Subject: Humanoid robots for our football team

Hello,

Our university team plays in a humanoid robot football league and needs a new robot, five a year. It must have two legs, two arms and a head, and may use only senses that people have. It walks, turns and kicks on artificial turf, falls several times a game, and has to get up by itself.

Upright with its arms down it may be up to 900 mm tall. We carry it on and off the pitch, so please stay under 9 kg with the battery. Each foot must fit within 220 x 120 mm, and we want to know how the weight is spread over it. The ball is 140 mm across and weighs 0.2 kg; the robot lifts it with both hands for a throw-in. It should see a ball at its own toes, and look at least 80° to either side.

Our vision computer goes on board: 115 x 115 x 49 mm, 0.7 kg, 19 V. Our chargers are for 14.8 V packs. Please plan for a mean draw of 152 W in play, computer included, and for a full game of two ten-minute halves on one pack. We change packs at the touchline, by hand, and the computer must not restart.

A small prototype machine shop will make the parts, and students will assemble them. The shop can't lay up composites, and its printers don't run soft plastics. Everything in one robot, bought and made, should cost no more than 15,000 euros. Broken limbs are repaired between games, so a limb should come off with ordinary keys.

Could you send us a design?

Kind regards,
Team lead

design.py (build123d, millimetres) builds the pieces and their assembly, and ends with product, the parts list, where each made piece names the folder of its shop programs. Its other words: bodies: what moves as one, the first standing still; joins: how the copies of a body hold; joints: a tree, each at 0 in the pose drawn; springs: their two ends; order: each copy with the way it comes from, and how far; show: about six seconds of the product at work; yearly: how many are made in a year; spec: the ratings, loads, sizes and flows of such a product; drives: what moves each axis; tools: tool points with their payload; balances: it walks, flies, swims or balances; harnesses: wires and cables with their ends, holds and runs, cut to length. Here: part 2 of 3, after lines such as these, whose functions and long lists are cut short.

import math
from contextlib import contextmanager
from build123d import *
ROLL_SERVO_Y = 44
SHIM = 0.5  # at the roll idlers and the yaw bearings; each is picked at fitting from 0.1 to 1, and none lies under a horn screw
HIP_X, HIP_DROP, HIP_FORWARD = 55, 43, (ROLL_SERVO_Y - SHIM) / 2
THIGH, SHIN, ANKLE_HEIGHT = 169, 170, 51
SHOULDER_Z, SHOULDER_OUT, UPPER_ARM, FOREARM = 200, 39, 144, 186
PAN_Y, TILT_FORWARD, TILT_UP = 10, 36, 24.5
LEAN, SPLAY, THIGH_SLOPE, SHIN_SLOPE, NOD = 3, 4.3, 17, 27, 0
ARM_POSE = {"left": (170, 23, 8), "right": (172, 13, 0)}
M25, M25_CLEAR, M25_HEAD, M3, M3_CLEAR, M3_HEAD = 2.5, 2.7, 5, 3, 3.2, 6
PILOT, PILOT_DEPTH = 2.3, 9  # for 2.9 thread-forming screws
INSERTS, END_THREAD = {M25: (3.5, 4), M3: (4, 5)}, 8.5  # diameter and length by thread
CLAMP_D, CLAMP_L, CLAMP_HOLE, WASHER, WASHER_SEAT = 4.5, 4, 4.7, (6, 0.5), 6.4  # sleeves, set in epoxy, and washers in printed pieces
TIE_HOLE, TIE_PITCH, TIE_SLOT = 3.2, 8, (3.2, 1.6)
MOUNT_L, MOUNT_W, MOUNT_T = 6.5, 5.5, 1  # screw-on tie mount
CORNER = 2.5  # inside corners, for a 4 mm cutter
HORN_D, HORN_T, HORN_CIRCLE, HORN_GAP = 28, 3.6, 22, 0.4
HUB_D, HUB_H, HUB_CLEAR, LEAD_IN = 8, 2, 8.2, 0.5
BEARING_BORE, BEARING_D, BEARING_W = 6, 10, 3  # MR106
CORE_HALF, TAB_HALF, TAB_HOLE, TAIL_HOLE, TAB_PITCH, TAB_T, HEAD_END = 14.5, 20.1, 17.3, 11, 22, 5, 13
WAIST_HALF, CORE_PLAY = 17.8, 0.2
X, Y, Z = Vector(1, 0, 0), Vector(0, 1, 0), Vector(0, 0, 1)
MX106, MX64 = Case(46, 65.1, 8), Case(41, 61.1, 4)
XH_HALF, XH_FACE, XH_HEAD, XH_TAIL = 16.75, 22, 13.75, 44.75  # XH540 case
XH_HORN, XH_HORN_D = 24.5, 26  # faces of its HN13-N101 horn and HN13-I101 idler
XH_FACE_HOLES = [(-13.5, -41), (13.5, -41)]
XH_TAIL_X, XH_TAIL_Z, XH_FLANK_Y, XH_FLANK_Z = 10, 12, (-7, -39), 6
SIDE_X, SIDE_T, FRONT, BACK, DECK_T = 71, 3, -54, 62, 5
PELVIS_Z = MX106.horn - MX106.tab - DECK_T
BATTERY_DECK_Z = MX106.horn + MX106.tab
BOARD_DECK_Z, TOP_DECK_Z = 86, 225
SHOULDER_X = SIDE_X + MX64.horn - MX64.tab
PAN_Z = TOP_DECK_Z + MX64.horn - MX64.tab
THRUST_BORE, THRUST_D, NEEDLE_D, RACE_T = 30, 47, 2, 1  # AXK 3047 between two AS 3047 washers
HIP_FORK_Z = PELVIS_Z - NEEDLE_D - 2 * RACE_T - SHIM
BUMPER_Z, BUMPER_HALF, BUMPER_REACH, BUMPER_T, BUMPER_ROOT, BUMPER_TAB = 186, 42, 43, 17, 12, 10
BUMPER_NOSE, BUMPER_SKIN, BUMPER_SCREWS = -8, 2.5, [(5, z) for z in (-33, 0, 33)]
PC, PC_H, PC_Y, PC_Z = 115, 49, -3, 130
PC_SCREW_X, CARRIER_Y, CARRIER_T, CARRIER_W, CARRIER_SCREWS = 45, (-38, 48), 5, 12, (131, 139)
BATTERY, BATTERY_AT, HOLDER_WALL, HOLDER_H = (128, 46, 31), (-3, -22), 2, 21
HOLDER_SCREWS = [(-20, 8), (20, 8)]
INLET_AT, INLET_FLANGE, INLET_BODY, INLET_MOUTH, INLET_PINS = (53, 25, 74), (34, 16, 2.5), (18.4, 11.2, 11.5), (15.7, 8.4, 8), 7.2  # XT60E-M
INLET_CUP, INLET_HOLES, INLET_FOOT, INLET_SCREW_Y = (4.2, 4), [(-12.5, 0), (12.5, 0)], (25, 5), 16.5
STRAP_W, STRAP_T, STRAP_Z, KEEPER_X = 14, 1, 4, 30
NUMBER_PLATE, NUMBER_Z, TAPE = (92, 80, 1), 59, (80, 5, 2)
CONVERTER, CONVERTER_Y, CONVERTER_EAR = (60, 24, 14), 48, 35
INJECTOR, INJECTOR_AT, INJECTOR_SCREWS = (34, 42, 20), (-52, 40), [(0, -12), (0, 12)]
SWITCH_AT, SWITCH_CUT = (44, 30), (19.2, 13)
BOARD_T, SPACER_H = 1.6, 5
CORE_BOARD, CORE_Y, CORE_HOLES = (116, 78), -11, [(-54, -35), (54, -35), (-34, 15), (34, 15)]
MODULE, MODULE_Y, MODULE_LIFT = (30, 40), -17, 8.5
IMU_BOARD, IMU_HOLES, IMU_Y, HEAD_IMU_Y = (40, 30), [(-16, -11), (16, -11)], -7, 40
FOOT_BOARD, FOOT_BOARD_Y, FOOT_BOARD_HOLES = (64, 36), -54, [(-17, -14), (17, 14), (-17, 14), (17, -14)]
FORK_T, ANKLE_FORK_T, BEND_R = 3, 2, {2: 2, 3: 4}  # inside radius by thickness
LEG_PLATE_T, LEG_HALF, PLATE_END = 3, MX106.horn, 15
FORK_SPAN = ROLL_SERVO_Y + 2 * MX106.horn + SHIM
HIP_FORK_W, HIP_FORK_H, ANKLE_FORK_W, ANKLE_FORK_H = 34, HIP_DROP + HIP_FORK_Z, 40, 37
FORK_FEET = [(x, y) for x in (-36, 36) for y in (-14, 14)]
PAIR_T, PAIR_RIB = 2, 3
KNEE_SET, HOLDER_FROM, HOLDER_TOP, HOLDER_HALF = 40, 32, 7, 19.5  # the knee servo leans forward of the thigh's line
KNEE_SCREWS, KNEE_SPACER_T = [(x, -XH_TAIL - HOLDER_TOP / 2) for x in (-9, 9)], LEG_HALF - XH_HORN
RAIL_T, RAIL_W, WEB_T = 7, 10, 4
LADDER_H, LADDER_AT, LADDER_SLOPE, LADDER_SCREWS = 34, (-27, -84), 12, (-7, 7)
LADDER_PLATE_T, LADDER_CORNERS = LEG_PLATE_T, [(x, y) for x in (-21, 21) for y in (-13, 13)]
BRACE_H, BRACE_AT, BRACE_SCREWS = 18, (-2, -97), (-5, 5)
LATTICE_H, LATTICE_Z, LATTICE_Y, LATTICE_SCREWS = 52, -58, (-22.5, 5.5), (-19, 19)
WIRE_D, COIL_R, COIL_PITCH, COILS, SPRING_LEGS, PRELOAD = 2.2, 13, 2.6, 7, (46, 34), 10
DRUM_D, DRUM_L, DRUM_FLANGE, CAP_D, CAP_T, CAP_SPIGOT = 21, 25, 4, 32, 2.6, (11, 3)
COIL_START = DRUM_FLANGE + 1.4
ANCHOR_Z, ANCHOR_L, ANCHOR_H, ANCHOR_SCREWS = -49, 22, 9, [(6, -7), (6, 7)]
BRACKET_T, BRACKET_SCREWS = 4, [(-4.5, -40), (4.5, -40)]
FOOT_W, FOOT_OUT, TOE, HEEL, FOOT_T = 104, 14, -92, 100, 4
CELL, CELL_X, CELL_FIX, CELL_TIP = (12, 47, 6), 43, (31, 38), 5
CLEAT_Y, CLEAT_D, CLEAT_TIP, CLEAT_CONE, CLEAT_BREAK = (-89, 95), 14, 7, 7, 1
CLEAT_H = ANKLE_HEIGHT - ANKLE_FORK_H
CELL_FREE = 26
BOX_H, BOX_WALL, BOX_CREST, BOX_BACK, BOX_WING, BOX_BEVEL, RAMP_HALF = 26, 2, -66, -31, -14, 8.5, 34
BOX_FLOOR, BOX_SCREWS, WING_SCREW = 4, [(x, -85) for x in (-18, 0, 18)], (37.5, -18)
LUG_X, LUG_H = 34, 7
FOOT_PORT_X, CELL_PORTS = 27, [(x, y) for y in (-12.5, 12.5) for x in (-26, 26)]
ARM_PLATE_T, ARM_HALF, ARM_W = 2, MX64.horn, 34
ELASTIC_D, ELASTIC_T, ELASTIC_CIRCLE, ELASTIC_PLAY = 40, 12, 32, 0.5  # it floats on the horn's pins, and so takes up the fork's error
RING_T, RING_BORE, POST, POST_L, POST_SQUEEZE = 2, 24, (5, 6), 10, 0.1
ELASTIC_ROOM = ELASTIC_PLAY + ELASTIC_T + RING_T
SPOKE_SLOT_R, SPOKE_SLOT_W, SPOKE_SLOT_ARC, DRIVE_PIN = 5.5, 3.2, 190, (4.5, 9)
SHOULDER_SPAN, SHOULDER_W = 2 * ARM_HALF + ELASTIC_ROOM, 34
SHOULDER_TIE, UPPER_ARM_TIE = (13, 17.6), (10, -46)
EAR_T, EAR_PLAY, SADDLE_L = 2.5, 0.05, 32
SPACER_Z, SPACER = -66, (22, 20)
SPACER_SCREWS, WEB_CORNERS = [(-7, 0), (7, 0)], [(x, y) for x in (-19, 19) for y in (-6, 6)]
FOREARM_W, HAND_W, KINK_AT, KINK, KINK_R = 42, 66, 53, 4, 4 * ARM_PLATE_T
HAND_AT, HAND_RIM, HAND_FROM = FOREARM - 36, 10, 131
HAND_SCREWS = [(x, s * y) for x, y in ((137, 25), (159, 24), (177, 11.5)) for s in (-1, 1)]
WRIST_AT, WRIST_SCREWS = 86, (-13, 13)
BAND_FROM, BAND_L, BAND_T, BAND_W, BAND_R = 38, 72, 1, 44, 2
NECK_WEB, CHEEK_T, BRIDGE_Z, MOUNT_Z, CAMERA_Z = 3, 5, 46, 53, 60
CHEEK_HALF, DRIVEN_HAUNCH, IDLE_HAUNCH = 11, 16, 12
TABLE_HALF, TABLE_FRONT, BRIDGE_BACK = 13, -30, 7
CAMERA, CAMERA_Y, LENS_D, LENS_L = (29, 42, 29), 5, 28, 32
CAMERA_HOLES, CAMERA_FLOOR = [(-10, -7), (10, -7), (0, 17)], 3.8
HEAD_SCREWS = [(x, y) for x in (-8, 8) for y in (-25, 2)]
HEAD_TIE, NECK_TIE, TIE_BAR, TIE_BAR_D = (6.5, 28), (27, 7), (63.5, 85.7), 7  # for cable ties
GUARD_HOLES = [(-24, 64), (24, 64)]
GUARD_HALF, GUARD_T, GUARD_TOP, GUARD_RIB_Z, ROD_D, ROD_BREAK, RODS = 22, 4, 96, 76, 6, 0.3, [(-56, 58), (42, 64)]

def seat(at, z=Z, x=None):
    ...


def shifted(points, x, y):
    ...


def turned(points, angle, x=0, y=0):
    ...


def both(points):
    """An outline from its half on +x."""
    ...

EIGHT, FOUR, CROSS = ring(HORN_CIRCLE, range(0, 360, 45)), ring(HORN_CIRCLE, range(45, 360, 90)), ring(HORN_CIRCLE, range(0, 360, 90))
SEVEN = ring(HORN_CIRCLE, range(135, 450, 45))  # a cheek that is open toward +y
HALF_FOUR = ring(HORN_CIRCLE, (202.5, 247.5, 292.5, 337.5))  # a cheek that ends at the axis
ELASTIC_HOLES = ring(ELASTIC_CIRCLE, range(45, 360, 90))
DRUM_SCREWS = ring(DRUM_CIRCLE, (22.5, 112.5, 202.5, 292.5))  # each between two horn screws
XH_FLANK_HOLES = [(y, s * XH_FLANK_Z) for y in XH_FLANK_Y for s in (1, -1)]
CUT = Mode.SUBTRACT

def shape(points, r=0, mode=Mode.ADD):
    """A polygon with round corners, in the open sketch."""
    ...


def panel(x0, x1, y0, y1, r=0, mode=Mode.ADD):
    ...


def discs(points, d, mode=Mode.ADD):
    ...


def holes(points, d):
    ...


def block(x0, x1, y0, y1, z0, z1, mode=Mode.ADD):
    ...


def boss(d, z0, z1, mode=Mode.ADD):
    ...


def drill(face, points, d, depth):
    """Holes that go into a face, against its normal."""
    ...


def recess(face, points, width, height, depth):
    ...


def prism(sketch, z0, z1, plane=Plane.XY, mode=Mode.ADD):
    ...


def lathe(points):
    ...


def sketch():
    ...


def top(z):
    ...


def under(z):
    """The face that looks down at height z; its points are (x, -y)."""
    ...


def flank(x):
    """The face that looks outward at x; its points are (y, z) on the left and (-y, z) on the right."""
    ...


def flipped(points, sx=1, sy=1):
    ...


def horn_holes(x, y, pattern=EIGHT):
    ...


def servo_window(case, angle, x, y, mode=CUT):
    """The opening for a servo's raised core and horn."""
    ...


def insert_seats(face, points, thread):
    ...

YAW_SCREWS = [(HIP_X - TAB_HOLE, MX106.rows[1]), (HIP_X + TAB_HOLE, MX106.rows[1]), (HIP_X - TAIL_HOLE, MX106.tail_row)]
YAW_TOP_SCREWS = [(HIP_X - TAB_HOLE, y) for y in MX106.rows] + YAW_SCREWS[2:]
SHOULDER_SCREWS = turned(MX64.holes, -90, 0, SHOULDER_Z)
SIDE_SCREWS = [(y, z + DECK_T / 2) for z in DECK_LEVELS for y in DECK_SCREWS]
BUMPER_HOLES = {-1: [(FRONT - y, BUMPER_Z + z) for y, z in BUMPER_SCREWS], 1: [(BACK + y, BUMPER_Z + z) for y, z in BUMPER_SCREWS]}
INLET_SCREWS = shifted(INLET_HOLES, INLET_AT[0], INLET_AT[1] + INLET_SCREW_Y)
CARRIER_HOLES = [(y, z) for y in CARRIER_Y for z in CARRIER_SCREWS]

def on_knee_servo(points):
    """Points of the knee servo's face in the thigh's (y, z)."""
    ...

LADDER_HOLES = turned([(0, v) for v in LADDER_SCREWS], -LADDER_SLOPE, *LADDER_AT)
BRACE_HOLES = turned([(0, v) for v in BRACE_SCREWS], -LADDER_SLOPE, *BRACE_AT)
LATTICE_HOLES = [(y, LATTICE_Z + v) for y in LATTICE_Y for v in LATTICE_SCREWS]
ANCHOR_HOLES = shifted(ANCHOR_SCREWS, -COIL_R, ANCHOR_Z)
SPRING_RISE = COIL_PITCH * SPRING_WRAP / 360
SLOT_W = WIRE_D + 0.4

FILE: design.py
def make_spring_drum():
    """It sits over the heads of the horn screws; four screws of its own, in flutes round its axis, hold it to the shin plate."""
    with BuildPart() as part:
        lathe([(0, 0), (PLATE_END, 0), (PLATE_END, DRUM_FLANGE), (DRUM_D / 2, DRUM_FLANGE), (DRUM_D / 2, DRUM_L - 0.6), (DRUM_D / 2 - 0.6, DRUM_L), (0, DRUM_L)])
        with sketch() as flutes:  # under the coil
            for x, y in DRUM_SCREWS:
                SlotCenterPoint((1.5 * x, 1.5 * y), (x, y), WASHER_SEAT)
        prism(flutes, CLAMP_L, DRUM_L, mode=CUT)
        drill(top(CLAMP_L), DRUM_SCREWS, CLAMP_HOLE, CLAMP_L)
        with sketch() as pockets:  # one for each two horn screws
            for (x, y), (u, v) in zip(EIGHT[::2], EIGHT[1::2]):
                SlotCenterPoint(((x + u) / 2, (y + v) / 2), (x, y), M25_HEAD)
        prism(pockets, 0, 2.8, mode=CUT)
        drill(top(DRUM_L), [(0, 0)], CAP_SPIGOT[0] + 0.4, CAP_SPIGOT[1])
        drill(top(DRUM_L - CAP_SPIGOT[1]), [(0, 0)], PILOT, PILOT_DEPTH)
    return part.part


def make_spring_cap():
    with BuildPart() as part:
        lathe([(0, 0), (CAP_D / 2, 0), (CAP_D / 2, CAP_T - 0.6), (CAP_D / 2 - 0.6, CAP_T), (0, CAP_T)])
        boss(CAP_SPIGOT[0], -CAP_SPIGOT[1], 0)
        drill(top(CAP_T), [(0, 0)], M3_HEAD + 0.4, CAP_T)
        drill(top(0), [(0, 0)], M3_CLEAR, CAP_SPIGOT[1])
    return part.part


def make_thigh_anchor():
    """Holds the spring's upper leg; x and y are the knee servo's, z counts from the thigh plate."""
    high = DRUM_L + CAP_T
    with BuildPart() as part:
        with sketch() as base:
            panel(-19, 19, -45, -24, 3)
        prism(base, 0, BRACKET_T)
        with sketch() as tower:
            panel(-19, 19, -35, -24, 3)
        prism(tower, 0, high)
        with sketch() as rib:
            shape([(-45, BRACKET_T), (-34, BRACKET_T), (-34, high), (-36, high)])
            shape([(-41, BRACKET_T + 2), (-36.5, BRACKET_T + 2), (-36.5, BRACKET_T + 13)], mode=CUT)
        for x in (-9, 0, 9):
            prism(rib, x - 1.2, x + 1.2, Plane.YZ)
        recess(top(high), both([(4.5, -29.5)]), 6.5, 6, high - BRACKET_T)  # pockets
        recess(top(high), both([(COIL_R, -29.5)]), SLOT_W, 11, high - COIL_START - SPRING_RISE + WIRE_D / 2)
        drill(top(BRACKET_T), BRACKET_SCREWS, M25_CLEAR + 0.2, BRACKET_T)
        recess(top(BRACKET_T), both([(15, -41.5)]), 8.4, 7, BRACKET_T)  # the case screws bear on the plate itself
    return part.part


def make_shin_anchor():
    """Holds the spring's lower leg, which runs along y; z counts from the shin plate."""
    with BuildPart() as part:
        with sketch() as base:
            panel(-5, 10, -ANCHOR_L / 2, ANCHOR_L / 2, 2)
            holes(ANCHOR_SCREWS, M25_CLEAR + 0.2)
        prism(base, 0, ANCHOR_H)
        recess(top(ANCHOR_H), [(0, 0)], SLOT_W, ANCHOR_L, ANCHOR_H - 3)
    return part.part


# ---------------------------------------------------------------- feet

CELLS = [Pos(x, y) * Rot(0, 0, 0 if y < 0 else 180) for y in CLEAT_Y for x in (-CELL_X, CELL_X)]
CELL_HOLES = [tuple((cell * Pos(0, y)).position)[:2] for cell in CELLS for y in CELL_FIX]


def make_foot_plate():
    """The left one; the right one is the same plate turned over."""
    half, tongue = FOOT_W / 2, CELL_X - CLEAT_D / 2 - 2
    with BuildPart() as part:
        with sketch() as plate:
            shape(both([(tongue, TOE), (tongue, CLEAT_Y[0] + CELL_FREE), (half, CLEAT_Y[0] + CELL_FREE), (half, CLEAT_Y[1] - CELL_FREE), (tongue, CLEAT_Y[1] - CELL_FREE), (tongue, HEEL)]), CORNER)
            holes(CELL_HOLES + BOX_SCREWS + turned(FORK_FEET, 90, -FOOT_OUT, HIP_FORWARD), M3)
            holes(shifted(FOOT_BOARD_HOLES, 0, FOOT_BOARD_Y), M25)
            holes([WING_SCREW], M3_CLEAR)
        prism(plate, 0, FOOT_T)
    return part.part


def make_cleat():
    with BuildPart() as part:
        lathe([(0, 0), (CLEAT_TIP / 2, 0), (CLEAT_D / 2, CLEAT_CONE), (CLEAT_D / 2, CLEAT_H - CLEAT_BREAK), (CLEAT_D / 2 - CLEAT_BREAK, CLEAT_H), (0, CLEAT_H)])
        drill(top(CLEAT_H), [(0, 0)], M3, END_THREAD)
    return part.part


def make_toe_box(side):
    """The kicking ramp and the foot board's cover; it stands clear of the load cells."""
    half, nose, roof = FOOT_W / 2, TOE - 3, BOX_H - BOX_WALL
    with BuildPart() as part:
        with sketch() as plan:
            shape([(-half, BOX_CREST), (half, BOX_CREST), (half, BOX_WING), (RAMP_HALF, BOX_WING), (RAMP_HALF, BOX_BACK), (-half, BOX_BACK)])
        prism(plan, 0, BOX_H)
        with sketch() as ramp:
            shape([(nose, 0), (BOX_CREST, 0), (BOX_CREST, BOX_H), (nose, 2)])
        prism(ramp, -half, half, Plane.YZ)
        with sketch() as eaves:
            for s in (1, -1):
                shape([(s * half, BOX_H - 2), (s * half, BOX_H), (s * (half - 2), BOX_H)])
        prism(eaves, -BOX_WING, -nose, Plane.XZ, CUT)
        with sketch() as bevel:  # clears the shin when the ankle rolls
            shape([(BOX_BACK - BOX_BEVEL, BOX_H), (BOX_BACK, BOX_H), (BOX_BACK, BOX_H - 6)])
        prism(bevel, -half, RAMP_HALF, Plane.YZ, CUT)
        for s in (1, -1):
            block(s * RAMP_HALF, s * half, nose, BOX_CREST - 5, 0, BOX_H, CUT)
            block(s * (CELL_X - 7), s * (CELL_X + 7), nose, BOX_CREST, 0, CELL[2] + 2, CUT)
            block(s * (CELL_X - 2), s * (CELL_X + 3), BOX_BACK - BOX_WALL, BOX_WING, 0, 7, CUT)  # heel cells' leads
        with sketch() as hollow:
            shape([(BOX_CREST - 2, 0), (BOX_BACK - BOX_WALL, 0), (BOX_BACK - BOX_WALL, roof - 5), (BOX_BACK - 6, roof - 2), (BOX_CREST - 2, roof - 2)])
        prism(hollow, BOX_WALL - half, half - BOX_WALL, Plane.YZ, CUT)
        with sketch() as room:
            shape([(-75, 0), (BOX_CREST, 0), (BOX_CREST, roof - 2), (BOX_CREST - 2, roof - 2), (-75, 15)])
        prism(room, -32.5, 32.5, Plane.YZ, CUT)
        recess(top(BOX_H), [(FOOT_PORT_X, FOOT_BOARD_Y)], 9, 16, 6)  # the bus plug goes in here
        with sketch() as lug:  # its cable is tied to this eye
            panel(FOOT_BOARD_Y - 3, FOOT_BOARD_Y + 3, BOX_H - 2, BOX_H + LUG_H, 1.5)
        prism(lug, LUG_X - 2.5, LUG_X + 2.5, Plane.YZ)
        recess(seat((LUG_X, FOOT_BOARD_Y + 3, BOX_H + LUG_H / 2), Y, Z), [(0, 0)], *TIE_SLOT, 6)
        drill(top(BOX_H), BOX_SCREWS, M3_HEAD + 0.4, BOX_H - BOX_FLOOR)
        drill(top(BOX_FLOOR), BOX_SCREWS, M3_CLEAR + 0.2, BOX_FLOOR)
        drill(under(0), flipped([WING_SCREW], 1, -1), PILOT, PILOT_DEPTH)
        if side < 0:
            mirror(about=Plane.YZ, mode=Mode.REPLACE)
    return part.part


def make_left_toe_box():
    return make_toe_box(1)


def make_right_toe_box():
    return make_toe_box(-1)


# ---------------------------------------------------------------- arms

def make_elastic_element():
    """A hub on the horn's four pins and a rim on the drive ring's four posts; the spokes between them give 12 degrees at stall."""
    # Milled from 95 A TPU plate, as the printer takes no TPU
    with BuildPart() as part:
        with sketch() as slot:
            with BuildLine(mode=Mode.PRIVATE) as middle:
                CenterArc((0, 0), SPOKE_SLOT_R, -SPOKE_SLOT_ARC / 2, SPOKE_SLOT_ARC)
            SlotArc(middle.edge(), SPOKE_SLOT_W)
        with sketch() as plan:
            Circle(ELASTIC_D / 2)
            holes([(0, 0)], HUB_CLEAR)
            holes(CROSS, DRIVE_PIN[0])
            with PolarLocations(HORN_CIRCLE / 2, 4):
                add(slot.sketch, mode=CUT)
            with PolarLocations(ELASTIC_CIRCLE / 2, 4, 45):
                RectangleRounded(POST[0] - POST_SQUEEZE, POST[1] - POST_SQUEEZE, 1.6, mode=CUT)
        prism(plan, 0, ELASTIC_T)
    return part.part


def make_drive_ring():
    """Four tapped posts in one piece with the ring that lies on the fork's cheek, so that none can turn or rock."""
    with BuildPart() as part:
        boss(ELASTIC_D, 0, RING_T)
        boss(RING_BORE, 0, RING_T, CUT)
        with sketch() as posts:
            with PolarLocations(ELASTIC_CIRCLE / 2, 4, 45):
                RectangleRounded(*POST, 1.6)
        prism(posts, RING_T, RING_T + POST_L)
        drill(under(0), ELASTIC_HOLES, M25, END_THREAD)
    return part.part


def servo_ears(y0, y1, axis, rows):
    """Two ears that take an MX-64 by its tabs; the servo's middle lies at the height axis."""
    for s in (1, -1):
        block(s * (MX64.tab + EAR_PLAY), s * (MX64.tab + EAR_T), y0, y1, 0, axis - CORE_HALF - CORE_PLAY)
        drill(flank(s * (MX64.tab + EAR_T)), [(s * y, axis - TAB_HOLE) for y in rows], M25_CLEAR, EAR_T)


def make_servo_saddle():
    with BuildPart() as part:
        with sketch() as web:
            Rectangle(2 * (MX64.tab + EAR_T), SADDLE_L)
            holes(EIGHT, M25)
            holes([(0, 0)], HUB_CLEAR)
        prism(web, 0, ARM_HALF - TAB_HALF - CORE_PLAY)
        servo_ears(-SADDLE_L / 2, SADDLE_L / 2, ARM_HALF, (-TAB_PITCH / 2, TAB_PITCH / 2))
    return part.part


def make_upper_arm_plate():
    """Drawn in (y, z) from the shoulder's roll axis."""
    with BuildPart() as part:
        with sketch() as plate:
            panel(-ARM_W / 2, ARM_W / 2, -UPPER_ARM - 16, 8, 15)
            horn_holes(0, MX64.middle)
            horn_holes(0, -UPPER_ARM)
            holes(shifted(SPACER_SCREWS, 0, SPACER_Z), M3_CLEAR)
            holes(both(shifted([(0, -3), (0, 3)], *UPPER_ARM_TIE)), TIE_HOLE)
        prism(plate, 0, ARM_PLATE_T)
    return part.part


def make_arm_spacer():
    with BuildPart() as part:
        with sketch() as plan:
            Rectangle(2 * ARM_HALF, SPACER[0])
            RectangleRounded(26, 15, 3, mode=CUT)  # the elbow's cable passes here
        prism(plan, -SPACER[1] / 2, SPACER[1] / 2)
        for s in (1, -1):
            drill(flank(s * ARM_HALF), SPACER_SCREWS, PILOT, PILOT_DEPTH)
        drill(seat((0, SPACER[0] / 2, 0), Y, X), WEB_CORNERS, PILOT, PILOT_DEPTH)
    return part.part


def make_arm_web():
    with BuildPart() as part:
        with sketch() as plate:
            RectangleRounded(2 * ARM_HALF - 0.6, SPACER[1], 1)
            holes(WEB_CORNERS, M3_CLEAR)
        prism(plate, 0, ARM_PLATE_T)
    return part.part


KINK_CENTRE = Pos(KINK_AT, 0, ARM_PLATE_T + KINK_R)
KINKED = KINK_CENTRE * Rot(0, -KINK, 0) * KINK_CENTRE.inverse()
FOREARM_PLATES = [seat((s * (MX64.tab + ARM_PLATE_T), 0, 0), -s * X, -Z) for s in (1, -1)]
PALM = FOREARM_PLATES[0] * KINKED * top(ARM_PLATE_T)
OTHER_PALM = PALM.inverse() * FOREARM_PLATES[1] * KINKED * top(ARM_PLATE_T)


def hand_loop():
    """An egg-shaped ring whose blunt end is the arm's tip."""
    start = BAND_FROM + BAND_L
    for inset, mode in ((0, Mode.ADD), (HAND_RIM, CUT)):
        half = [(start + inset / 5, FOREARM_W / 2 - inset), (HAND_AT, HAND_W / 2 + 2 - 1.1 * inset), (FOREARM - inset, 15 - inset / 2)]
        with sketch() as egg:
            Polygon(*flipped(half, 1, -1), *half[::-1], align=None)
            fillet([v for v in egg.vertices() if v.X >= HAND_AT], 24 - inset)
            if inset:
                fillet(egg.vertices().group_by(Axis.X)[0], 8)
        add(egg.sketch, mode=mode)


def make_forearm_plate():
    """x runs from the elbow to the tip, z inward; past the servo the plate leans in."""
    half = FOREARM_W / 2
    with BuildPart() as part:
        with sketch() as root:
            panel(-1, KINK_AT, -half, half)
            servo_window(MX64, 90, 0, 0)
            holes(turned(MX64.holes, 90), M25_CLEAR)
        prism(root, 0, ARM_PLATE_T)
        with sketch() as section:
            panel(-half, half, 0, ARM_PLATE_T)
        revolve(Plane.YZ.offset(KINK_AT) * section.sketch, Axis(KINK_CENTRE.position, -Y), KINK)
        with sketch() as blade:
            panel(KINK_AT, BAND_FROM + BAND_L, -half, half)
            hand_loop()
            holes(HAND_SCREWS + [(WRIST_AT, y) for y in WRIST_SCREWS], M3_CLEAR)
        prism(blade, 0, ARM_PLATE_T, Plane(KINKED))
    return part.part


def between_palms(plan, screws):
    """A wedge that fills the gap between the forearm plates."""
    prism(plan, 0, 2 * MX64.tab)
    split(bisect_by=Plane(OTHER_PALM), keep=Keep.TOP)
    for face in (under(0), OTHER_PALM * under(0)):
        drill(face, screws, PILOT, 8.2)


def make_hand():
    with BuildPart() as part:
        with sketch() as plan:
            hand_loop()
            panel(0, HAND_FROM, -HAND_W, HAND_W, mode=CUT)
        between_palms(plan, HAND_SCREWS)
    return part.part


def make_forearm_spacer():
    with BuildPart() as part:  # under the band
        with sketch() as plan:
            panel(WRIST_AT - 7, WRIST_AT + 5, -19, 19, 3)
        between_palms(plan, [(WRIST_AT, y) for y in WRIST_SCREWS])
    return part.part


def make_team_band():
    with BuildPart() as part:
        with sketch() as loop:
            RectangleRounded(BAND_W + 2 * BAND_T, FOREARM_W + 2 * BAND_T, BAND_R + BAND_T)
            RectangleRounded(BAND_W, FOREARM_W, BAND_R, mode=CUT)
            panel(0, BAND_W, -0.1, 0.1, mode=CUT)
        prism(loop, 0, BAND_L)
    return part.part


# ---------------------------------------------------------------- head

NECK_ROWS, NECK_SCREWS = [-TILT_FORWARD - y for y in MX64.rows], FOUR + CROSS[1::2]
HEAD_IMU_HOLES, HEAD_IDLER_HOLES = shifted(IMU_HOLES, 0, HEAD_IMU_Y), flipped(HALF_FOUR, 1, -1)


def make_neck_bracket():
    half = MX64.tab + EAR_T
    y0, y1 = NECK_ROWS[0] - 4, NECK_ROWS[1] + 4
    with BuildPart() as part:
        with sketch() as web:
            x, y = NECK_TIE
            shape([(half, y0), (half, y1 - 4), (x + 4, y - 12), (x + 4, y + 12), (x - 4, y + 12), (10, 14), (-10, 14), (-half, y1 + 6), (-half, y0)])
            horn_holes(0, 0, NECK_SCREWS)
            holes([(x, y + k * TIE_PITCH) for k in (-1, 0, 1)], TIE_HOLE)  # the pan and tilt loops are tied here
        prism(web, 0, NECK_WEB)
        servo_ears(y0, y1, TILT_UP, NECK_ROWS)
    return part.part


def make_head_fork():
    left, right = ARM_HALF, -ARM_HALF - ELASTIC_ROOM
    with BuildPart() as part:
        with sketch() as bridge:  # it widens from the driven cheek to the camera's table, and is notched behind for the servo's tail
            shape([(right - CHEEK_T, CHEEK_HALF), (right - CHEEK_T, -CHEEK_HALF), (right, -CHEEK_HALF), (-TABLE_HALF, TABLE_FRONT), (TABLE_HALF, TABLE_FRONT), (GUARD_HALF, -CHEEK_HALF),
                   (left + CHEEK_T, -CHEEK_HALF), (left + CHEEK_T, BRIDGE_BACK), (-GUARD_HALF, BRIDGE_BACK), (right, CHEEK_HALF)])
            fillet(bridge.vertices().group_by(Axis.Y)[0], 3)
        prism(bridge, BRIDGE_Z - DRIVEN_HAUNCH, MOUNT_Z)
        with sketch() as arch:
            panel(right, left, 0, BRIDGE_Z, DRIVEN_HAUNCH)
            panel(-left, left, 0, BRIDGE_Z, IDLE_HAUNCH)
        prism(arch, -CHEEK_HALF, -TABLE_FRONT, Plane.XZ, CUT)
        with sketch() as driven:
            shape(both([(16, 12), (CHEEK_HALF, 24), (CHEEK_HALF, MOUNT_Z)]))
            Circle(ELASTIC_D / 2 + 1)
            holes(ELASTIC_HOLES, CLAMP_HOLE)
        prism(driven, right - CHEEK_T, right, Plane.YZ)
        with sketch() as idle:
            shape(both([(15, -0.5), (15, 7), (CHEEK_HALF, 14), (CHEEK_HALF, MOUNT_Z)]))
            holes([(0, 0)], HUB_CLEAR + 0.4)
            holes(HEAD_IDLER_HOLES, CLAMP_HOLE)
            holes([HEAD_TIE], TIE_HOLE)
        prism(idle, left, left + CHEEK_T, Plane.YZ)
        shoulders = part.edges().filter_by(Axis.Y).group_by(Axis.Z)[-1].sort_by(Axis.X)
        fillet([shoulders[0], shoulders[-1]], 3)
        drill(flank(right - CHEEK_T), ELASTIC_HOLES, WASHER_SEAT, CHEEK_T - CLAMP_L)
        drill(flank(left + CHEEK_T), HEAD_IDLER_HOLES, WASHER_SEAT, CHEEK_T - CLAMP_L)
        drill(top(MOUNT_Z), HEAD_SCREWS, M3_CLEAR + 0.2, MOUNT_Z - BRIDGE_Z)
    return part.part

def make_camera_mount():
    with BuildPart() as part:
        block(-GUARD_HALF, GUARD_HALF, -36, 36, MOUNT_Z, CAMERA_Z)
        with sketch() as guard:
            shape([(-62, MOUNT_Z), (37, MOUNT_Z), (56, MOUNT_Z + 19), (56, GUARD_TOP), (-62, GUARD_TOP)], 2)
            shape(shifted([(-10, -7), (0, -3), (0, 3), (-10, 7)], *TIE_BAR))
            holes(RODS, M3_CLEAR + 0.2)
        for s in (1, -1):
            prism(guard, s * GUARD_HALF, s * (GUARD_HALF + GUARD_T), Plane.YZ)
            with sketch() as crown:  # the guard's top edge is round
                panel(s * GUARD_HALF, s * (GUARD_HALF + GUARD_T), GUARD_TOP - 2, GUARD_TOP)
                panel(s * GUARD_HALF, s * (GUARD_HALF + GUARD_T), CAMERA_Z, GUARD_TOP, 1.5, CUT)
            prism(crown, -56, 62, Plane.XZ, CUT)
            with sketch() as gusset:
                shape([(s * GUARD_HALF, CAMERA_Z), (s * (GUARD_HALF - 4), CAMERA_Z), (s * GUARD_HALF, GUARD_TOP - 10)])
            prism(gusset, -36, 36, Plane.XZ)
            with sketch() as rib:
                shape([(s * (GUARD_HALF + GUARD_T + x), GUARD_RIB_Z + z) for x, z in ((0, -3), (2, -1), (2, 1), (0, 3))])
            prism(rib, -54, 60, Plane.XZ)
            drill(flank(s * (GUARD_HALF + GUARD_T)), GUARD_HOLES, M25_CLEAR, GUARD_T)
        with sketch() as bar:  # the camera's cable is tied to it, above the plug's way out
            discs([TIE_BAR], TIE_BAR_D)
        prism(bar, -GUARD_HALF - GUARD_T, GUARD_HALF + GUARD_T, Plane.YZ)
        drill(top(CAMERA_Z), CAMERA_HOLES, M3_CLEAR + 0.2, 10)
        drill(under(MOUNT_Z), flipped(CAMERA_HOLES, 1, -1), M3_HEAD + 0.4, CAMERA_Z - MOUNT_Z - CAMERA_FLOOR)
        insert_seats(under(MOUNT_Z), flipped(HEAD_SCREWS, 1, -1), M3)
        insert_seats(under(MOUNT_Z), flipped(HEAD_IMU_HOLES, 1, -1), M25)
    return part.part


def make_guard_rod():
    with BuildPart() as part:
        boss(ROD_D, -GUARD_HALF, GUARD_HALF)
        chamfer(part.edges().filter_by(GeomType.CIRCLE), ROD_BREAK)
        for face in (top(GUARD_HALF), under(-GUARD_HALF)):
            drill(face, [(0, 0)], M3, END_THREAD)
    return part.part


# ---------------------------------------------------------------- boards

def bare_board(size, screws):
    with BuildPart() as part:
        with sketch() as outline:
            RectangleRounded(*size, 2)
            holes(screws, M25_CLEAR)
        prism(outline, 0, BOARD_T)
    return part.part


def make_core_board():
    return bare_board(CORE_BOARD, CORE_HOLES)


def make_inertial_board():
    return bare_board(IMU_BOARD, IMU_HOLES)


def make_foot_board():
    return bare_board(FOOT_BOARD, FOOT_BOARD_HOLES)


# ---------------------------------------------------------------- skeleton

def cos(angle):
    return math.cos(math.radians(angle))


def point(place, at=(0, 0, 0)):
    return [round(v, 3) for v in (place * Pos(*at)).position]


def way(place, direction=Z):
    return [round(v, 6) for v in (place * Pos(*direction)).position - place.position]


SIDES = {"left": 1, "right": -1}
HIP_HEIGHT = ANKLE_HEIGHT + (THIGH * cos(THIGH_SLOPE) + SHIN * cos(SHIN_SLOPE)) * cos(SPLAY)
FRAME = {"torso": Pos(0, 0, HIP_HEIGHT) * Rot(LEAN, 0, 0) * Pos(0, HIP_FORWARD, HIP_DROP)}
JOINTS = []


def hinge(name, on, moves, at, axis, angle, low, high):
    """angle, low and high count from the upright robot with hanging arms."""
    place = FRAME[on] * Pos(*at)
    FRAME[moves] = place * Rot(*(axis * angle))
    JOINTS.append({"name": name, "type": "hinge", "on": on, "moves": moves, "at": point(place), "axis": way(place, axis), "range": [round(low - angle, 1), round(high - angle, 1)]})


STANCE_YAW = math.degrees(math.atan(math.tan(math.radians(SPLAY)) * math.sin(math.radians(LEAN))))
STANCE_ROLL = math.degrees(math.asin(math.sin(math.radians(SPLAY)) * cos(LEAN)))
STANCE_PITCH = math.degrees(math.atan(math.tan(math.radians(LEAN)) / cos(SPLAY))) + THIGH_SLOPE

# Each range is the joint's own; where two limbs would meet within it, software keeps them apart
hinge("neck pan", "torso", "neck", (0, PAN_Y, PAN_Z), Z, 0, -90, 90)
hinge("neck tilt", "neck", "head", (0, -TILT_FORWARD, TILT_UP), X, NOD, -60, 85)
for n, s in SIDES.items():
    lift, spread, bent = ARM_POSE[n]
    hinge(f"{n} shoulder pitch", "torso", f"{n} shoulder", (s * SHOULDER_X, 0, SHOULDER_Z), -X, lift, -180, 180)
    hinge(f"{n} shoulder roll", f"{n} shoulder", f"{n} upper arm", (s * SHOULDER_OUT, ELASTIC_ROOM / 2, 0), -s * Y, spread, -10, 180)  # inward, the hands close on the ball
    hinge(f"{n} elbow", f"{n} upper arm", f"{n} forearm", (0, 0, -UPPER_ARM), -X, bent, 0, 150)
    hinge(f"{n} hip yaw", "torso", f"{n} hip fork", (s * HIP_X, 0, 0), s * Z, STANCE_YAW, -90, 90)
    hinge(f"{n} hip roll", f"{n} hip fork", f"{n} hip block", (0, -HIP_FORWARD, -HIP_DROP), -s * Y, STANCE_ROLL, -30, 90)
    hinge(f"{n} hip pitch", f"{n} hip block", f"{n} thigh", (0, 0, 0), -X, STANCE_PITCH, -66, 110)  # further back the ladder meets the roll servo
    hinge(f"{n} knee", f"{n} thigh", f"{n} shin", (0, 0, -THIGH), X, THIGH_SLOPE + SHIN_SLOPE, 0, 165)  # in a squat the hip and ankle blocks meet at about 140
    hinge(f"{n} ankle pitch", f"{n} shin", f"{n} ankle block", (0, 0, -SHIN), -X, SHIN_SLOPE, -58, 72)
    hinge(f"{n} ankle roll", f"{n} ankle block", f"{n} foot", (0, 0, 0), s * Y, SPLAY, -60, 60)


# ---------------------------------------------------------------- assembly, step by step

PLACES, PLACE, BODY = {}, {}, {}
ORDER, JOINS, DRIVES, SPRINGS, UNIT = [], [], [], [], {}
BENCH = [ORDER]
# Lasting torque is a fifth of stall; N m and degrees a second at 14.8 V
RATINGS = {"Large horn": (2, 10, 330), "Medium horn": (1.5, 7.3, 468), "Knee horn": (2.3, 11.7, 276)}


def copy(piece, body, place):
    PLACES.setdefault(piece, []).append(place)
    name = f"{piece}-{len(PLACES[piece])}"
    PLACE[name], BODY[name] = place, body
    return name


def step(names, direction=None, travel=30):
    BENCH[-1].append({"put": names, "from": direction, "travel": travel} if direction and BENCH[-1] else {"put": names})


def put(piece, body, place, direction=Z, travel=30):
    """One copy, which comes from that direction of its own frame."""
    name = copy(piece, body, place)
    step([name], way(place, direction), travel)
    return name


def several(piece, body, face, points, travel=18):
    names = [copy(piece, body, face * Pos(x, y)) for x, y in points]
    step(names, way(face), travel)
    return names


def side_screws(piece, body, x, points, frame=None):
    """Screws whose heads bear at x, at points (y, z) of the link."""
    return several(piece, body, (frame or FRAME[body]) * flank(x), flipped(points, math.copysign(1, x)))


@contextmanager
def group(name):
    BENCH.append([])
    yield
    ORDER.append({"group": name, "steps": BENCH.pop()})


def servo(joint, piece, horn, body, place, link, face, direction=Z, travel=30):
    """The case on one link, and the horn, clocked as face, on the other."""
    pair = [copy(piece, body, place), copy(horn, link, face)]
    step(pair, way(place, direction), travel)
    rated, peak, speed = RATINGS[horn]
    DRIVES.append({"joint": joint, "by": pair, "rated": rated, "peak": peak, "speed": speed, "brake": False})
    UNIT[joint] = pair[0]


def idler(body, link, face, piece="Idler disc"):
    disc = put(piece, link, face, travel=12)
    rings = [copy("Idler bearing inner ring", body, face * top(-BEARING_W)), copy("Idler bearing outer ring", link, face * top(-BEARING_W))]
    step(rings, way(face), 12)
    put("Idler cap screw", body, face, travel=12)
    JOINS.append([rings[1], disc, "press"])  # a light push fit, which the cap holds home


def elastic_element(body, face):
    """Screws clamp metal only: sleeves on the horn, the drive ring on the fork."""
    several("Drive sleeve", body, face, CROSS)
    several("Screw M2.5x12, nylon patch", body, face * top(DRIVE_PIN[1]), CROSS)
    element = put("Elastic element", body, face * top(ELASTIC_PLAY))
    JOINS.append([put("Drive ring", body, face * under(ELASTIC_ROOM), -Z), element, "press"])


def clamp_sleeves(printed, face, points):
    """Steel sleeves in a printed piece take its screws' preload, and the screws' washers hold the plastic."""
    JOINS.extend([sleeve, printed, "glue"] for sleeve in several("Clamp sleeve", BODY[printed], face, points, 30))


def board(piece, body, face, screws):
    several("Board spacer", body, face, screws)
    name = put(piece, body, face * top(SPACER_H))
    several("Screw M2.5x10, nylon patch", body, face * top(SPACER_H + BOARD_T), screws)
    return name


def build_torso():
    b, f = "torso", FRAME["torso"]
    put("Pelvis deck", b, f * top(PELVIS_Z))
    for n, s in SIDES.items():
        down = seat((0, 0, 0), -Z, -X)
        servo(f"{n} hip yaw", "Hip yaw servo", "Large horn", b, f * Pos(s * HIP_X, 0, MX106.horn) * down, f"{n} hip fork", FRAME[f"{n} hip fork"] * down, -Z)
    several("Screw M2.5x8, nylon patch", b, f * under(PELVIS_Z), flipped(both(YAW_SCREWS), 1, -1))
    floor = f * top(PELVIS_Z + DECK_T)
    UNIT["torso imu"] = board("Inertial board", b, floor * Pos(0, IMU_Y) * Rot(0, 0, -90), IMU_HOLES)
    UNIT["converter"] = put("Converter", b, floor * Pos(0, CONVERTER_Y))
    several("Screw M3x8, nylon patch", b, floor * top(3), both([(CONVERTER_EAR, CONVERTER_Y)]))
    with group("battery deck"):
        lower = put("Battery deck", b, f * top(BATTERY_DECK_Z))
        UNIT["injector"] = put("Ethernet injector", b, f * Pos(*INJECTOR_AT, BATTERY_DECK_Z + DECK_T))
        several("Screw M3x10, nylon patch", b, f * Pos(*INJECTOR_AT) * under(BATTERY_DECK_Z), INJECTOR_SCREWS)
    step(["@battery deck"], way(f))
    several("Screw M2.5x6, nylon patch", b, f * top(BATTERY_DECK_Z + 2), both(YAW_TOP_SCREWS))
    floor = f * top(BATTERY_DECK_Z + DECK_T)
    UNIT["holder"] = put("Battery holder", b, floor * Pos(*BATTERY_AT))
    several("Screw M3x8, nylon patch", b, floor * top(3), HOLDER_SCREWS)
    with group("battery socket"):
        put("Socket bracket", b, floor * Pos(*INLET_AT[:2]))
        UNIT["inlet"] = put("Battery socket", b, f * seat(INLET_AT, -Y, X))
        several("Forming screw", b, PLACE[UNIT["inlet"]], INLET_HOLES)
    step(["@battery socket"], way(f))
    several("Screw M3x10, nylon patch", b, floor * top(INLET_FOOT[1]), INLET_SCREWS)

    def side(n, s):
        with group(f"{n} side"):
            UNIT[f"{n} side"] = put("Torso side", b, f * Plane.YZ.location * top(s * (SIDE_X + SIDE_T / 2) - SIDE_T / 2))
            outward = seat((0, 0, 0), s * X, -s * Z)
            servo(f"{n} shoulder pitch", "Medium servo", "Medium horn", b, f * Pos(s * (SIDE_X - MX64.tab), 0, SHOULDER_Z) * outward, f"{n} shoulder", FRAME[f"{n} shoulder"] * outward, -Z)
            side_screws("Button screw M2.5x8, nylon patch", b, s * (SIDE_X + SIDE_T), SHOULDER_SCREWS)
        step([f"@{n} side"], way(f, s * X), 70)

    side("right", -1)
    side_screws("Button screw M2.5x8, nylon patch", b, -SIDE_X - SIDE_T, SIDE_SCREWS[:6])
    upper = put("Board deck", b, f * top(BOARD_DECK_Z), X)
    side_screws("Button screw M2.5x8, nylon patch", b, -SIDE_X - SIDE_T, SIDE_SCREWS[6:9])
    face = f * Pos(0, CORE_Y, BOARD_DECK_Z + DECK_T)
    UNIT["core"] = board("Core board", b, face, CORE_HOLES)
    UNIT["module"] = put("Serial module", b, face * Pos(0, MODULE_Y, SPACER_H + BOARD_T))
    JOINS.append([UNIT["module"], UNIT["core"], "solder"])
    with group("computer"):
        UNIT["computer"] = put("Computer", b, f * Pos(0, PC_Y, PC_Z))
        for y in CARRIER_Y:
            put("Computer carrier", b, f * Pos(0, y, PC_Z), -Z)
            several("Screw M3x10, nylon patch", b, f * under(PC_Z - CARRIER_T), both([(PC_SCREW_X, -y)]))
    step(["@computer"], way(f, X), 150)
    side_screws("Forming screw", b, -SIDE_X - SIDE_T, CARRIER_HOLES)
    side("left", 1)
    side_screws("Button screw M2.5x8, nylon patch", b, SIDE_X + SIDE_T, SIDE_SCREWS[:9])
    side_screws("Forming screw", b, SIDE_X + SIDE_T, CARRIER_HOLES)
    with group("top deck"):
        put("Top deck", b, f * top(TOP_DECK_Z))
        servo("neck pan", "Medium servo", "Medium horn", b, f * Pos(0, PAN_Y, PAN_Z - MX64.horn), "neck", FRAME["neck"], -Z)
        several("Screw M2.5x6, nylon patch", b, f * Pos(0, PAN_Y, TOP_DECK_Z + 2), MX64.holes)
    step(["@top deck"], way(f), 60)
    for n, s in SIDES.items():
        side_screws("Button screw M2.5x8, nylon patch", b, s * (SIDE_X + SIDE_T), SIDE_SCREWS[9:])
        for end, y in ((-1, FRONT), (1, BACK)):
            inside, name = f * seat((s * (SIDE_X - BUMPER_ROOT), y, BUMPER_Z), s * X, end * Y), f"{n} {'rear' if end > 0 else 'front'} bumper"
            with group(name):
                put("Bumper" if s == end else "Mirrored bumper", b, inside)
                several("Sleeve nut", b, inside * under(0), BUMPER_SCREWS)
            step([f"@{name}"], way(inside, X))
            side_screws("Screw M3x8, nylon patch", b, s * (SIDE_X + SIDE_T), BUMPER_HOLES[end])
    UNIT["switch"] = put("Servo power switch", b, f * flank(SIDE_X + SIDE_T) * Pos(*SWITCH_AT))
    JOINS.append([UNIT["switch"], UNIT["left side"], "snap"])
    front = f * seat((0, FRONT, 0), -Y, X)
    tapes = several("Hook-and-loop tape", b, front, [(0, z + DECK_T / 2) for z in (BATTERY_DECK_Z, BOARD_DECK_Z)])
    plate = put("Number plate", b, front * Pos(0, NUMBER_Z, TAPE[2]))
    for tape, edge in zip(tapes, (lower, upper)):
        JOINS.extend([[tape, edge, "glue"], [plate, tape, "glue"]])


def fit_battery():
    floor = PLACE[UNIT["holder"]]
    UNIT["battery"] = put("Battery", "torso", floor * top(HOLDER_WALL), X, 150)
    UNIT["strap"] = copy("Battery strap", "torso", floor * top(STRAP_Z))
    ORDER.append({"put": [UNIT["strap"]], "in_place": "wound"})
    JOINS.append([UNIT["strap"], UNIT["holder"], "tie"])  # pulled tight and closed on its hooks
    JOINS.append([UNIT["battery"], UNIT["holder"], "rests"])  # the holder, the strap and the deck above shut it in on every side


def build_block(name, pitch, roll, body, limb, limb_frame, fork_body, fork_frame, turn, side):
    """Two servos at right angles, with the pitch horn on the leg's outer side; limb_frame and fork_frame have their origin where the axes cross."""
    f, k = FRAME[body] * Rot(0, turn, 0), -side if turn else side
    across, backward, forward = seat((0, 0, 0), k * X, k * Y), seat((0, ROLL_SERVO_Y, 0), Y, -X), Plane.XZ.location
    limb_frame = limb_frame * Rot(0, turn, 0)
    with group(name):
        servo(pitch, "Pitch servo" if k > 0 else "Turned pitch servo", "Large horn", body, f * across, limb, limb_frame * flank(k * MX106.horn))
        idler(body, limb, limb_frame * flank(-k * MX106.horn))
        for s in (1, -1):
            put("Pairing plate", body, f * seat((s * (MX106.tab + PAIR_T), 0, MX106.middle), -s * X, Y), -Z)
            side_screws("Screw M2.5x6, nylon patch", body, s * (MX106.tab + PAIR_T), [(TAB_HOLE, z) for z in MX106.rows], f)
        servo(roll, "Roll servo", "Large horn", body, f * backward, fork_body, fork_frame * backward * top(MX106.horn), Y, 70)
        several("Button screw M2.5x8, nylon patch", body, f * backward * top(MX106.tab + PAIR_RIB), MX106.side_holes)
        put("Roll pivot", body, f * forward)
        for s in (1, -1):
            side_screws("Screw M2.5x10, nylon patch", body, s * MX106.tab, [(-TAB_HOLE, MX106.rows[0])], f)
        idler(body, fork_body, fork_frame * forward * top(MX106.horn))
        if turn:  # the loop from the shin is tied at the roll servo's tail, the one from the pelvis at the pitch servo's front
            tab = f * backward * Pos(-side * TAIL_HOLE, MX106.tail_row, MX106.tab) * Rot(0, 0, 90 + 90 * side)
        else:
            tab = f * across * Pos(-side * TAB_HOLE, MX106.rows[1], MX106.tab) * Rot(0, 0, 90 + 110 * side)
        UNIT[f"{name} mount"] = put("Tie mount", body, tab)
        put("Button screw M2.5x6, nylon patch", body, tab * top(MOUNT_T))
        if turn:
            UNIT[f"{name} cap"] = put("Ankle cap", body, f * across, -Y)
            for s in (1, -1):
                side_screws("Button screw M2.5x6, nylon patch", body, s * (MX106.tab + 2), MX106.tail_holes, f)


def fork_screws(horn_screw, idler_screw, body, place, t, axis):
    """The horn's cheek is screwed first; the gap that is left at the idler is measured and shimmed."""
    several(horn_screw, body, place * flank(FORK_SPAN / 2 + t), shifted(SEVEN, 0, axis))
    put("Horn shim", body, place * top(axis) * flank(SHIM - FORK_SPAN / 2) * Rot(0, 0, 180), -Y)
    several(idler_screw, body, place * flank(-FORK_SPAN / 2 - t), shifted(SEVEN, 0, axis))


def build_foot(n, s):
    b = f"{n} foot"
    f = FRAME[b] * Pos(s * FOOT_OUT, 0, -ANKLE_FORK_H)
    bracket = FRAME[b] * seat((0, HIP_FORWARD, -ANKLE_FORK_H), Z, Y)
    with group(b):
        UNIT[f"{n} sole"] = put("Foot plate", b, f * (top(-FOOT_T) if s > 0 else Rot(0, 180, 0)))
        put("Ankle fork", b, bracket)
        several("Button screw M3x6, nylon patch", b, bracket * top(ANKLE_FORK_T), FORK_FEET)
        UNIT[f"{n} cells"] = [copy("Load cell", b, f * cell) for cell in CELLS]
        step(UNIT[f"{n} cells"], way(f))
        several("Screw M3x10, nylon patch", b, f * top(CELL[2]), CELL_HOLES)
        step([copy("Cleat", b, f * cell * top(-CLEAT_H)) for cell in CELLS], way(f, -Z))
        several("Screw M3x12, nylon patch", b, f * top(CELL[2]), [tuple(cell.position)[:2] for cell in CELLS])
        UNIT[f"{n} foot board"] = board("Foot board", b, f * Pos(0, FOOT_BOARD_Y) * Rot(0, 0, 90 - 90 * s), FOOT_BOARD_HOLES)
    step([f"@{b}"], way(f, -Z), 40)
    fork_screws("Screw M2.5x5, nylon patch", "Screw M2.5x6, nylon patch", b, bracket, ANKLE_FORK_T, ANKLE_FORK_H)
    UNIT[f"{n} toe box"] = put(f"{n.title()} toe box", b, f, travel=20)
    BENCH[-1][-1] = {"put": [UNIT[f"{n} toe box"]], "path": [way(f, 20 * Z), way(f, -100 * Y)]}
    several("Screw M3x8, nylon patch", b, f * top(BOX_FLOOR), BOX_SCREWS)
    several("Forming screw", b, f * under(-FOOT_T), flipped([WING_SCREW], s, -1))


def build_leg(n, s):
    yoke, thigh, shin = f"{n} hip fork", f"{n} thigh", f"{n} shin"
    t, h = FRAME[thigh], FRAME[shin]
    out = LEG_HALF + LEG_PLATE_T
    plate = {k: Plane.YZ.location * top(k * (LEG_HALF + LEG_PLATE_T / 2) - LEG_PLATE_T / 2) for k in (1, -1)}
    knee = t * Pos(0, 0, -THIGH) * Rot(180 + KNEE_SET, 0, 0) * seat((0, 0, 0), s * X, s * Y)

    def spacer(frame, at, slope, facing):
        """facing: -1 if its outer face looks forward."""
        return frame * Pos(0, *at) * Rot(-slope, 0, 0) * seat((0, facing * RAIL_T / 2, 0), -facing * Y, s * X)

    def hub(x):
        """The face on the knee's axis that looks outward at x, clocked to the drum's screws."""
        return h * flank(x) * Rot(0, 0, 0 if x > 0 else 45)

    def knee_screws(k):
        side_screws("Screw M2.5x12, nylon patch", thigh, k * out, on_knee_servo(XH_FACE_HOLES))
        side_screws("Screw M3x10, nylon patch", thigh, k * out, on_knee_servo(KNEE_SCREWS))

    build_block(f"{n} hip block", f"{n} hip pitch", f"{n} hip roll", f"{n} hip block", thigh, t, yoke, FRAME[yoke] * Pos(0, -HIP_FORWARD, -HIP_DROP), 0, s)
    build_block(f"{n} ankle block", f"{n} ankle pitch", f"{n} ankle roll", f"{n} ankle block", shin, h * top(-SHIN), f"{n} foot", FRAME[f"{n} foot"], 180, s)
    with group(f"{n} leg"):
        servo(f"{n} knee", "Knee servo", "Knee horn", thigh, knee, shin, h * flank(s * XH_HORN))
        idler(thigh, shin, h * flank(-s * XH_HORN), "Knee idler disc")
        for half in (knee, knee * Rot(0, 180, 0)):
            put("Knee holder", thigh, half)
            several("Screw M2.5x10, nylon patch", thigh, half * seat((0, -XH_TAIL - HOLDER_TOP, 0), -Y, X), both([(XH_TAIL_X, XH_TAIL_Z)]))
        side_screws("Button screw M2.5x6, nylon patch", thigh, s * HOLDER_HALF, XH_FLANK_HOLES[2:], knee)
        put("Knee spacer", shin, hub(s * XH_HORN))
        put("Shin plate", shin, h * plate[s], s * Z)
        side_screws("Screw M2.5x8, nylon patch", shin, s * out, EIGHT)
        clamp_sleeves(put("Spring drum", shin, hub(s * out)), hub(s * out), DRUM_SCREWS)
        several("Washer screw M2.5x8", shin, hub(s * (out + CLAMP_L)), DRUM_SCREWS, 35)
        put("Shin anchor", shin, h * seat((s * out, -COIL_R, ANCHOR_Z), s * X, Y))
        side_screws("Screw M2.5x12, nylon patch", shin, s * (out + ANCHOR_H), ANCHOR_HOLES)
        for y, facing in zip(LATTICE_Y, (-1, 1)):
            put("Shin lattice", shin, spacer(h, (y, LATTICE_Z), 0, facing), -X)
        side_screws("Forming screw", shin, s * out, LATTICE_HOLES)
        step([f"@{n} ankle block"], way(h, -s * X))
        side_screws("Screw M2.5x6, nylon patch", shin, s * out, shifted(EIGHT, 0, -SHIN))
        put("Knee spacer", shin, hub(-s * XH_HORN))
        UNIT[f"{n} inner shin"] = put("Shin plate", shin, h * plate[-s], -s * Z)
        side_screws("Screw M2.5x8, nylon patch", shin, -s * out, FOUR)
        side_screws("Screw M2.5x6, nylon patch", shin, -s * out, shifted(FOUR, 0, -SHIN))
        side_screws("Forming screw", shin, -s * out, LATTICE_HOLES)

        put("Thigh plate", thigh, t * plate[s], s * Z)
        knee_screws(s)
        put("Thigh anchor", thigh, knee * top(out))
        several("Screw M2.5x10, nylon patch", thigh, knee * top(out + BRACKET_T), BRACKET_SCREWS)
        put("Thigh ladder", thigh, spacer(t, LADDER_AT, LADDER_SLOPE, -1), -X)
        rungs = spacer(t, LADDER_AT, LADDER_SLOPE, -1) * under(0)
        put("Ladder plate", thigh, rungs)
        several("Forming screw", thigh, rungs * top(LADDER_PLATE_T), LADDER_CORNERS)
        put("Thigh brace", thigh, spacer(t, BRACE_AT, LADDER_SLOPE, 1), -X)
        formed = LADDER_HOLES + BRACE_HOLES
        side_screws("Forming screw", thigh, s * out, formed)
        step([f"@{n} hip block"], way(t, -s * X))
        side_screws("Screw M2.5x6, nylon patch", thigh, s * out, EIGHT)
        UNIT[f"{n} inner thigh"] = put("Thigh plate", thigh, t * plate[-s], -s * Z)
        side_screws("Screw M2.5x6, nylon patch", thigh, -s * out, FOUR)
        knee_screws(-s)
        side_screws("Forming screw", thigh, -s * out, formed)

        spring = put(f"{n.title()} knee spring", shin, h * flank(s * (out + COIL_START)))
        SPRINGS.append({"copy": spring, "from": [shin, point(h, (s * (out + COIL_START), -COIL_R, -SPRING_LEGS[0]))],
                        "to": [thigh, point(knee, (s * COIL_R, -SPRING_LEGS[1], out + COIL_START + SPRING_RISE))]})
        put("Spring cap", shin, h * flank(s * (out + DRUM_L)))
        side_screws("Forming screw", shin, s * (out + DRUM_L), [(0, 0)])
        build_foot(n, s)
    bracket, axis = FRAME[yoke] * seat((0, 0, HIP_FORK_Z), -Z, Y), FRAME["torso"] * Pos(s * HIP_X, 0, HIP_FORK_Z + SHIM)
    put("Yaw hub", yoke, bracket * top(HIP_FORK_Z))
    put("Thrust race", "torso", axis * top(RACE_T + NEEDLE_D), -Z)
    put("Thrust bearing", "torso", axis * top(RACE_T), -Z)
    put("Thrust race", yoke, bracket * top(-SHIM - RACE_T))
    put("Bearing shim", yoke, bracket * top(-SHIM))  # the thickest that lets the needles turn freely
    UNIT[yoke] = put("Hip fork", yoke, bracket)
    several("Screw M2.5x10, nylon patch", yoke, bracket * top(FORK_T), EIGHT)
    step([f"@{n} leg"], way(bracket), 40)
    fork_screws("Screw M2.5x6, nylon patch", "Screw M2.5x8, nylon patch", yoke, bracket, FORK_T, HIP_FORK_H)


def build_arm(n, s):
    shoulder, upper, lower = f"{n} shoulder", f"{n} upper arm", f"{n} forearm"
    u, f = FRAME[upper], FRAME[lower]
    bracket = FRAME[shoulder] * seat((0, 0, 0), s * X, -Y)
    driven, idle = (bracket * top(SHOULDER_OUT) * flank(k * SHOULDER_SPAN / 2) for k in (1, -1))
    out = ARM_HALF + ARM_PLATE_T
    with group(lower):
        servo(f"{n} elbow", "Medium servo", "Medium horn", lower, f * seat((0, 0, 0), s * X, s * Y), upper, u * top(-UPPER_ARM) * flank(s * ARM_HALF))
        idler(lower, upper, u * top(-UPPER_ARM) * flank(-s * ARM_HALF))
        for plate in FOREARM_PLATES:
            blade = put("Forearm plate", lower, f * plate, -Z)
            several("Button screw M2.5x6, nylon patch", lower, f * plate * under(0), turned(MX64.holes[:2] + MX64.tail_holes, 90))
            if plate is FOREARM_PLATES[0]:
                UNIT[f"{n} hand"] = put("Hand", lower, f * PALM)
                put("Forearm spacer", lower, f * PALM)
            several("Forming screw", lower, f * plate * KINKED * under(0), HAND_SCREWS + [(WRIST_AT, y) for y in WRIST_SCREWS])
        band = copy("Team band", lower, f * top(-BAND_FROM - BAND_L) * Rot(0, 0, 90 - 90 * s))
        BENCH[-1].append({"put": [band], "in_place": "wound"})
        JOINS.append([band, blade, "tie"])  # pulled tight and closed on its hooks
    with group(f"{n} arm"):
        servo(f"{n} shoulder roll", "Arm servo", "Medium horn", upper, u * Plane.XZ.location, shoulder, driven * top(-ELASTIC_ROOM))
        idler(upper, shoulder, idle * Rot(0, 0, 22.5))
        for k in (1, -1):
            put("Servo saddle", upper, u * seat((k * ARM_HALF, 0, MX64.middle), -k * X, Y), -Z)
        for k in (1, -1):
            several("Button screw M2.5x6, nylon patch", upper, u * seat((0, k * (MX64.tab + EAR_T), 0), k * Y, -k * X), MX64.side_holes)
        elastic_element(shoulder, driven * top(-ELASTIC_ROOM))
        for k in (s, -s):
            plate = put("Upper arm plate", upper, u * flank(k * ARM_HALF))
            pattern = EIGHT if k == s else FOUR
            side_screws("Screw M2.5x5, nylon patch", upper, k * out, shifted(pattern, 0, MX64.middle))
            if k == s:
                UNIT[f"{n} arm plate"], UNIT[f"{n} arm spacer"] = plate, put("Arm spacer", upper, u * top(SPACER_Z), -s * X)
                web = u * seat((0, SPACER[0] / 2, SPACER_Z), Y, X)
                put("Arm web", upper, web)
                several("Forming screw", upper, web * top(ARM_PLATE_T), WEB_CORNERS)
                step([f"@{lower}"], way(u, -s * X))
            side_screws("Screw M2.5x5, nylon patch", upper, k * out, shifted(pattern, 0, -UPPER_ARM))
            side_screws("Forming screw", upper, k * out, shifted(SPACER_SCREWS, 0, SPACER_Z))
    UNIT[shoulder] = put("Shoulder fork", shoulder, bracket)
    several("Screw M2.5x6, nylon patch", shoulder, bracket * top(FORK_T), EIGHT)
    step([f"@{n} arm"], way(bracket), 50)
    several("Screw M2.5x8, nylon patch", shoulder, driven * top(FORK_T), ELASTIC_HOLES)
    several("Screw M2.5x6, nylon patch", shoulder, idle * top(FORK_T), HALF_FOUR)


def build_head():
    n, h = FRAME["neck"], FRAME["head"]
    idle, driven = h * flank(ARM_HALF), h * flank(-ARM_HALF - ELASTIC_ROOM)
    UNIT["neck bracket"] = put("Neck bracket", "neck", n)
    several("Screw M2.5x6, nylon patch", "neck", n * top(NECK_WEB), NECK_SCREWS)
    servo("neck tilt", "Tilt servo", "Medium horn", "neck", n * seat((0, -TILT_FORWARD, TILT_UP), -X, -Z), "head", h * flank(-ARM_HALF), -X)
    for s in (1, -1):
        side_screws("Button screw M2.5x6, nylon patch", "neck", s * (MX64.tab + EAR_T), [(y, TILT_UP - TAB_HOLE) for y in NECK_ROWS])
    idler("neck", "head", idle * Rot(0, 0, 22.5))
    elastic_element("head", h * flank(-ARM_HALF))
    with group("head"):
        mount = UNIT["camera mount"] = put("Camera mount", "head", h)
        for piece, points in (("Insert", HEAD_IMU_HOLES), ("Insert M3", HEAD_SCREWS)):
            JOINS.extend([insert, mount, "press"] for insert in several(piece, "head", h * under(MOUNT_Z), flipped(points, 1, -1)))  # melted in
        UNIT["camera"] = put("Camera", "head", h * top(CAMERA_Z), travel=40)
        several("Screw M3x8, nylon patch", "head", h * under(CAMERA_Z - CAMERA_FLOOR), flipped(CAMERA_HOLES, 1, -1))
        put("Lens", "head", h * seat((0, CAMERA_Y - CAMERA[1] / 2, CAMERA_Z + CAMERA[2] / 2), -Y, X), travel=55)
        for at, end in zip(RODS, (-1, 1)):
            put("Guard rod", "head", h * seat((0, *at), X, Y), end * X)
        for s in (1, -1):
            side_screws("Screw M3x10, nylon patch", "head", s * (GUARD_HALF + GUARD_T), RODS)
        UNIT["head fork"] = put("Head fork", "head", h, -Z)
        clamp_sleeves(UNIT["head fork"], idle, HEAD_IDLER_HOLES)
        clamp_sleeves(UNIT["head fork"], driven, ELASTIC_HOLES)
        several("Screw M3x12, nylon patch", "head", h * under(BRIDGE_Z), flipped(HEAD_SCREWS, 1, -1))
        UNIT["head imu"] = board("Inertial board", "head", h * seat((0, HEAD_IMU_Y, MOUNT_Z), -Z, -X), IMU_HOLES)
    step(["@head"], way(h), 50)
    several("Washer screw M2.5x8", "head", idle * top(CLAMP_L), HEAD_IDLER_HOLES)
    several("Washer screw M2.5x10", "head", driven * top(CLAMP_L), ELASTIC_HOLES)


build_torso()
build_head()
for n, s in SIDES.items():
    build_leg(n, s)
    build_arm(n, s)
fit_battery()

# ---------------------------------------------------------------- wiring
# VSYS  14.8 V, 10 A mean  the battery (20 A fuse) or a bench supply (15 A fuse): the higher one feeds, and the battery, when alone, also takes current back
# VMOT  14.8 V, 7 A mean   servo rail, cut by the hand switch or the core board's controller, and held under 17.4 V by a brake chopper;
#                          each leg has two trunks (8 A slow fuses) and each arm one (5 A), on 10 A plugs; the neck has a resettable 3 A fuse
# VAUX  14.8 V, 10 A fuse  converter; the core board's 5 V and 3.3 V for transceivers and logic have a 1 A fuse
# +19V  19 V, 4 A          converter to computer and Ethernet injector, which feeds the camera 48 V
# Each servo holds its own driver, encoder and overload cut-out, and hangs on one RS-485 bus. In the legs each has a drop that is spliced
# into the trunk, so that its own 3 A plug carries no other servo's current.
# bus 0, 1  left, right leg  hip trunk to yaw, pitch, roll; knee trunk to knee, ankle pitch, ankle roll, and on to the foot board and its four load cells
# bus 2     arms             arm trunk to shoulder pitch and to shoulder roll, and on to the elbow
# bus 3     head and torso   neck feed to pan, tilt, head sensor; torso sensor; the core board's controller

VOLTS = 14.8
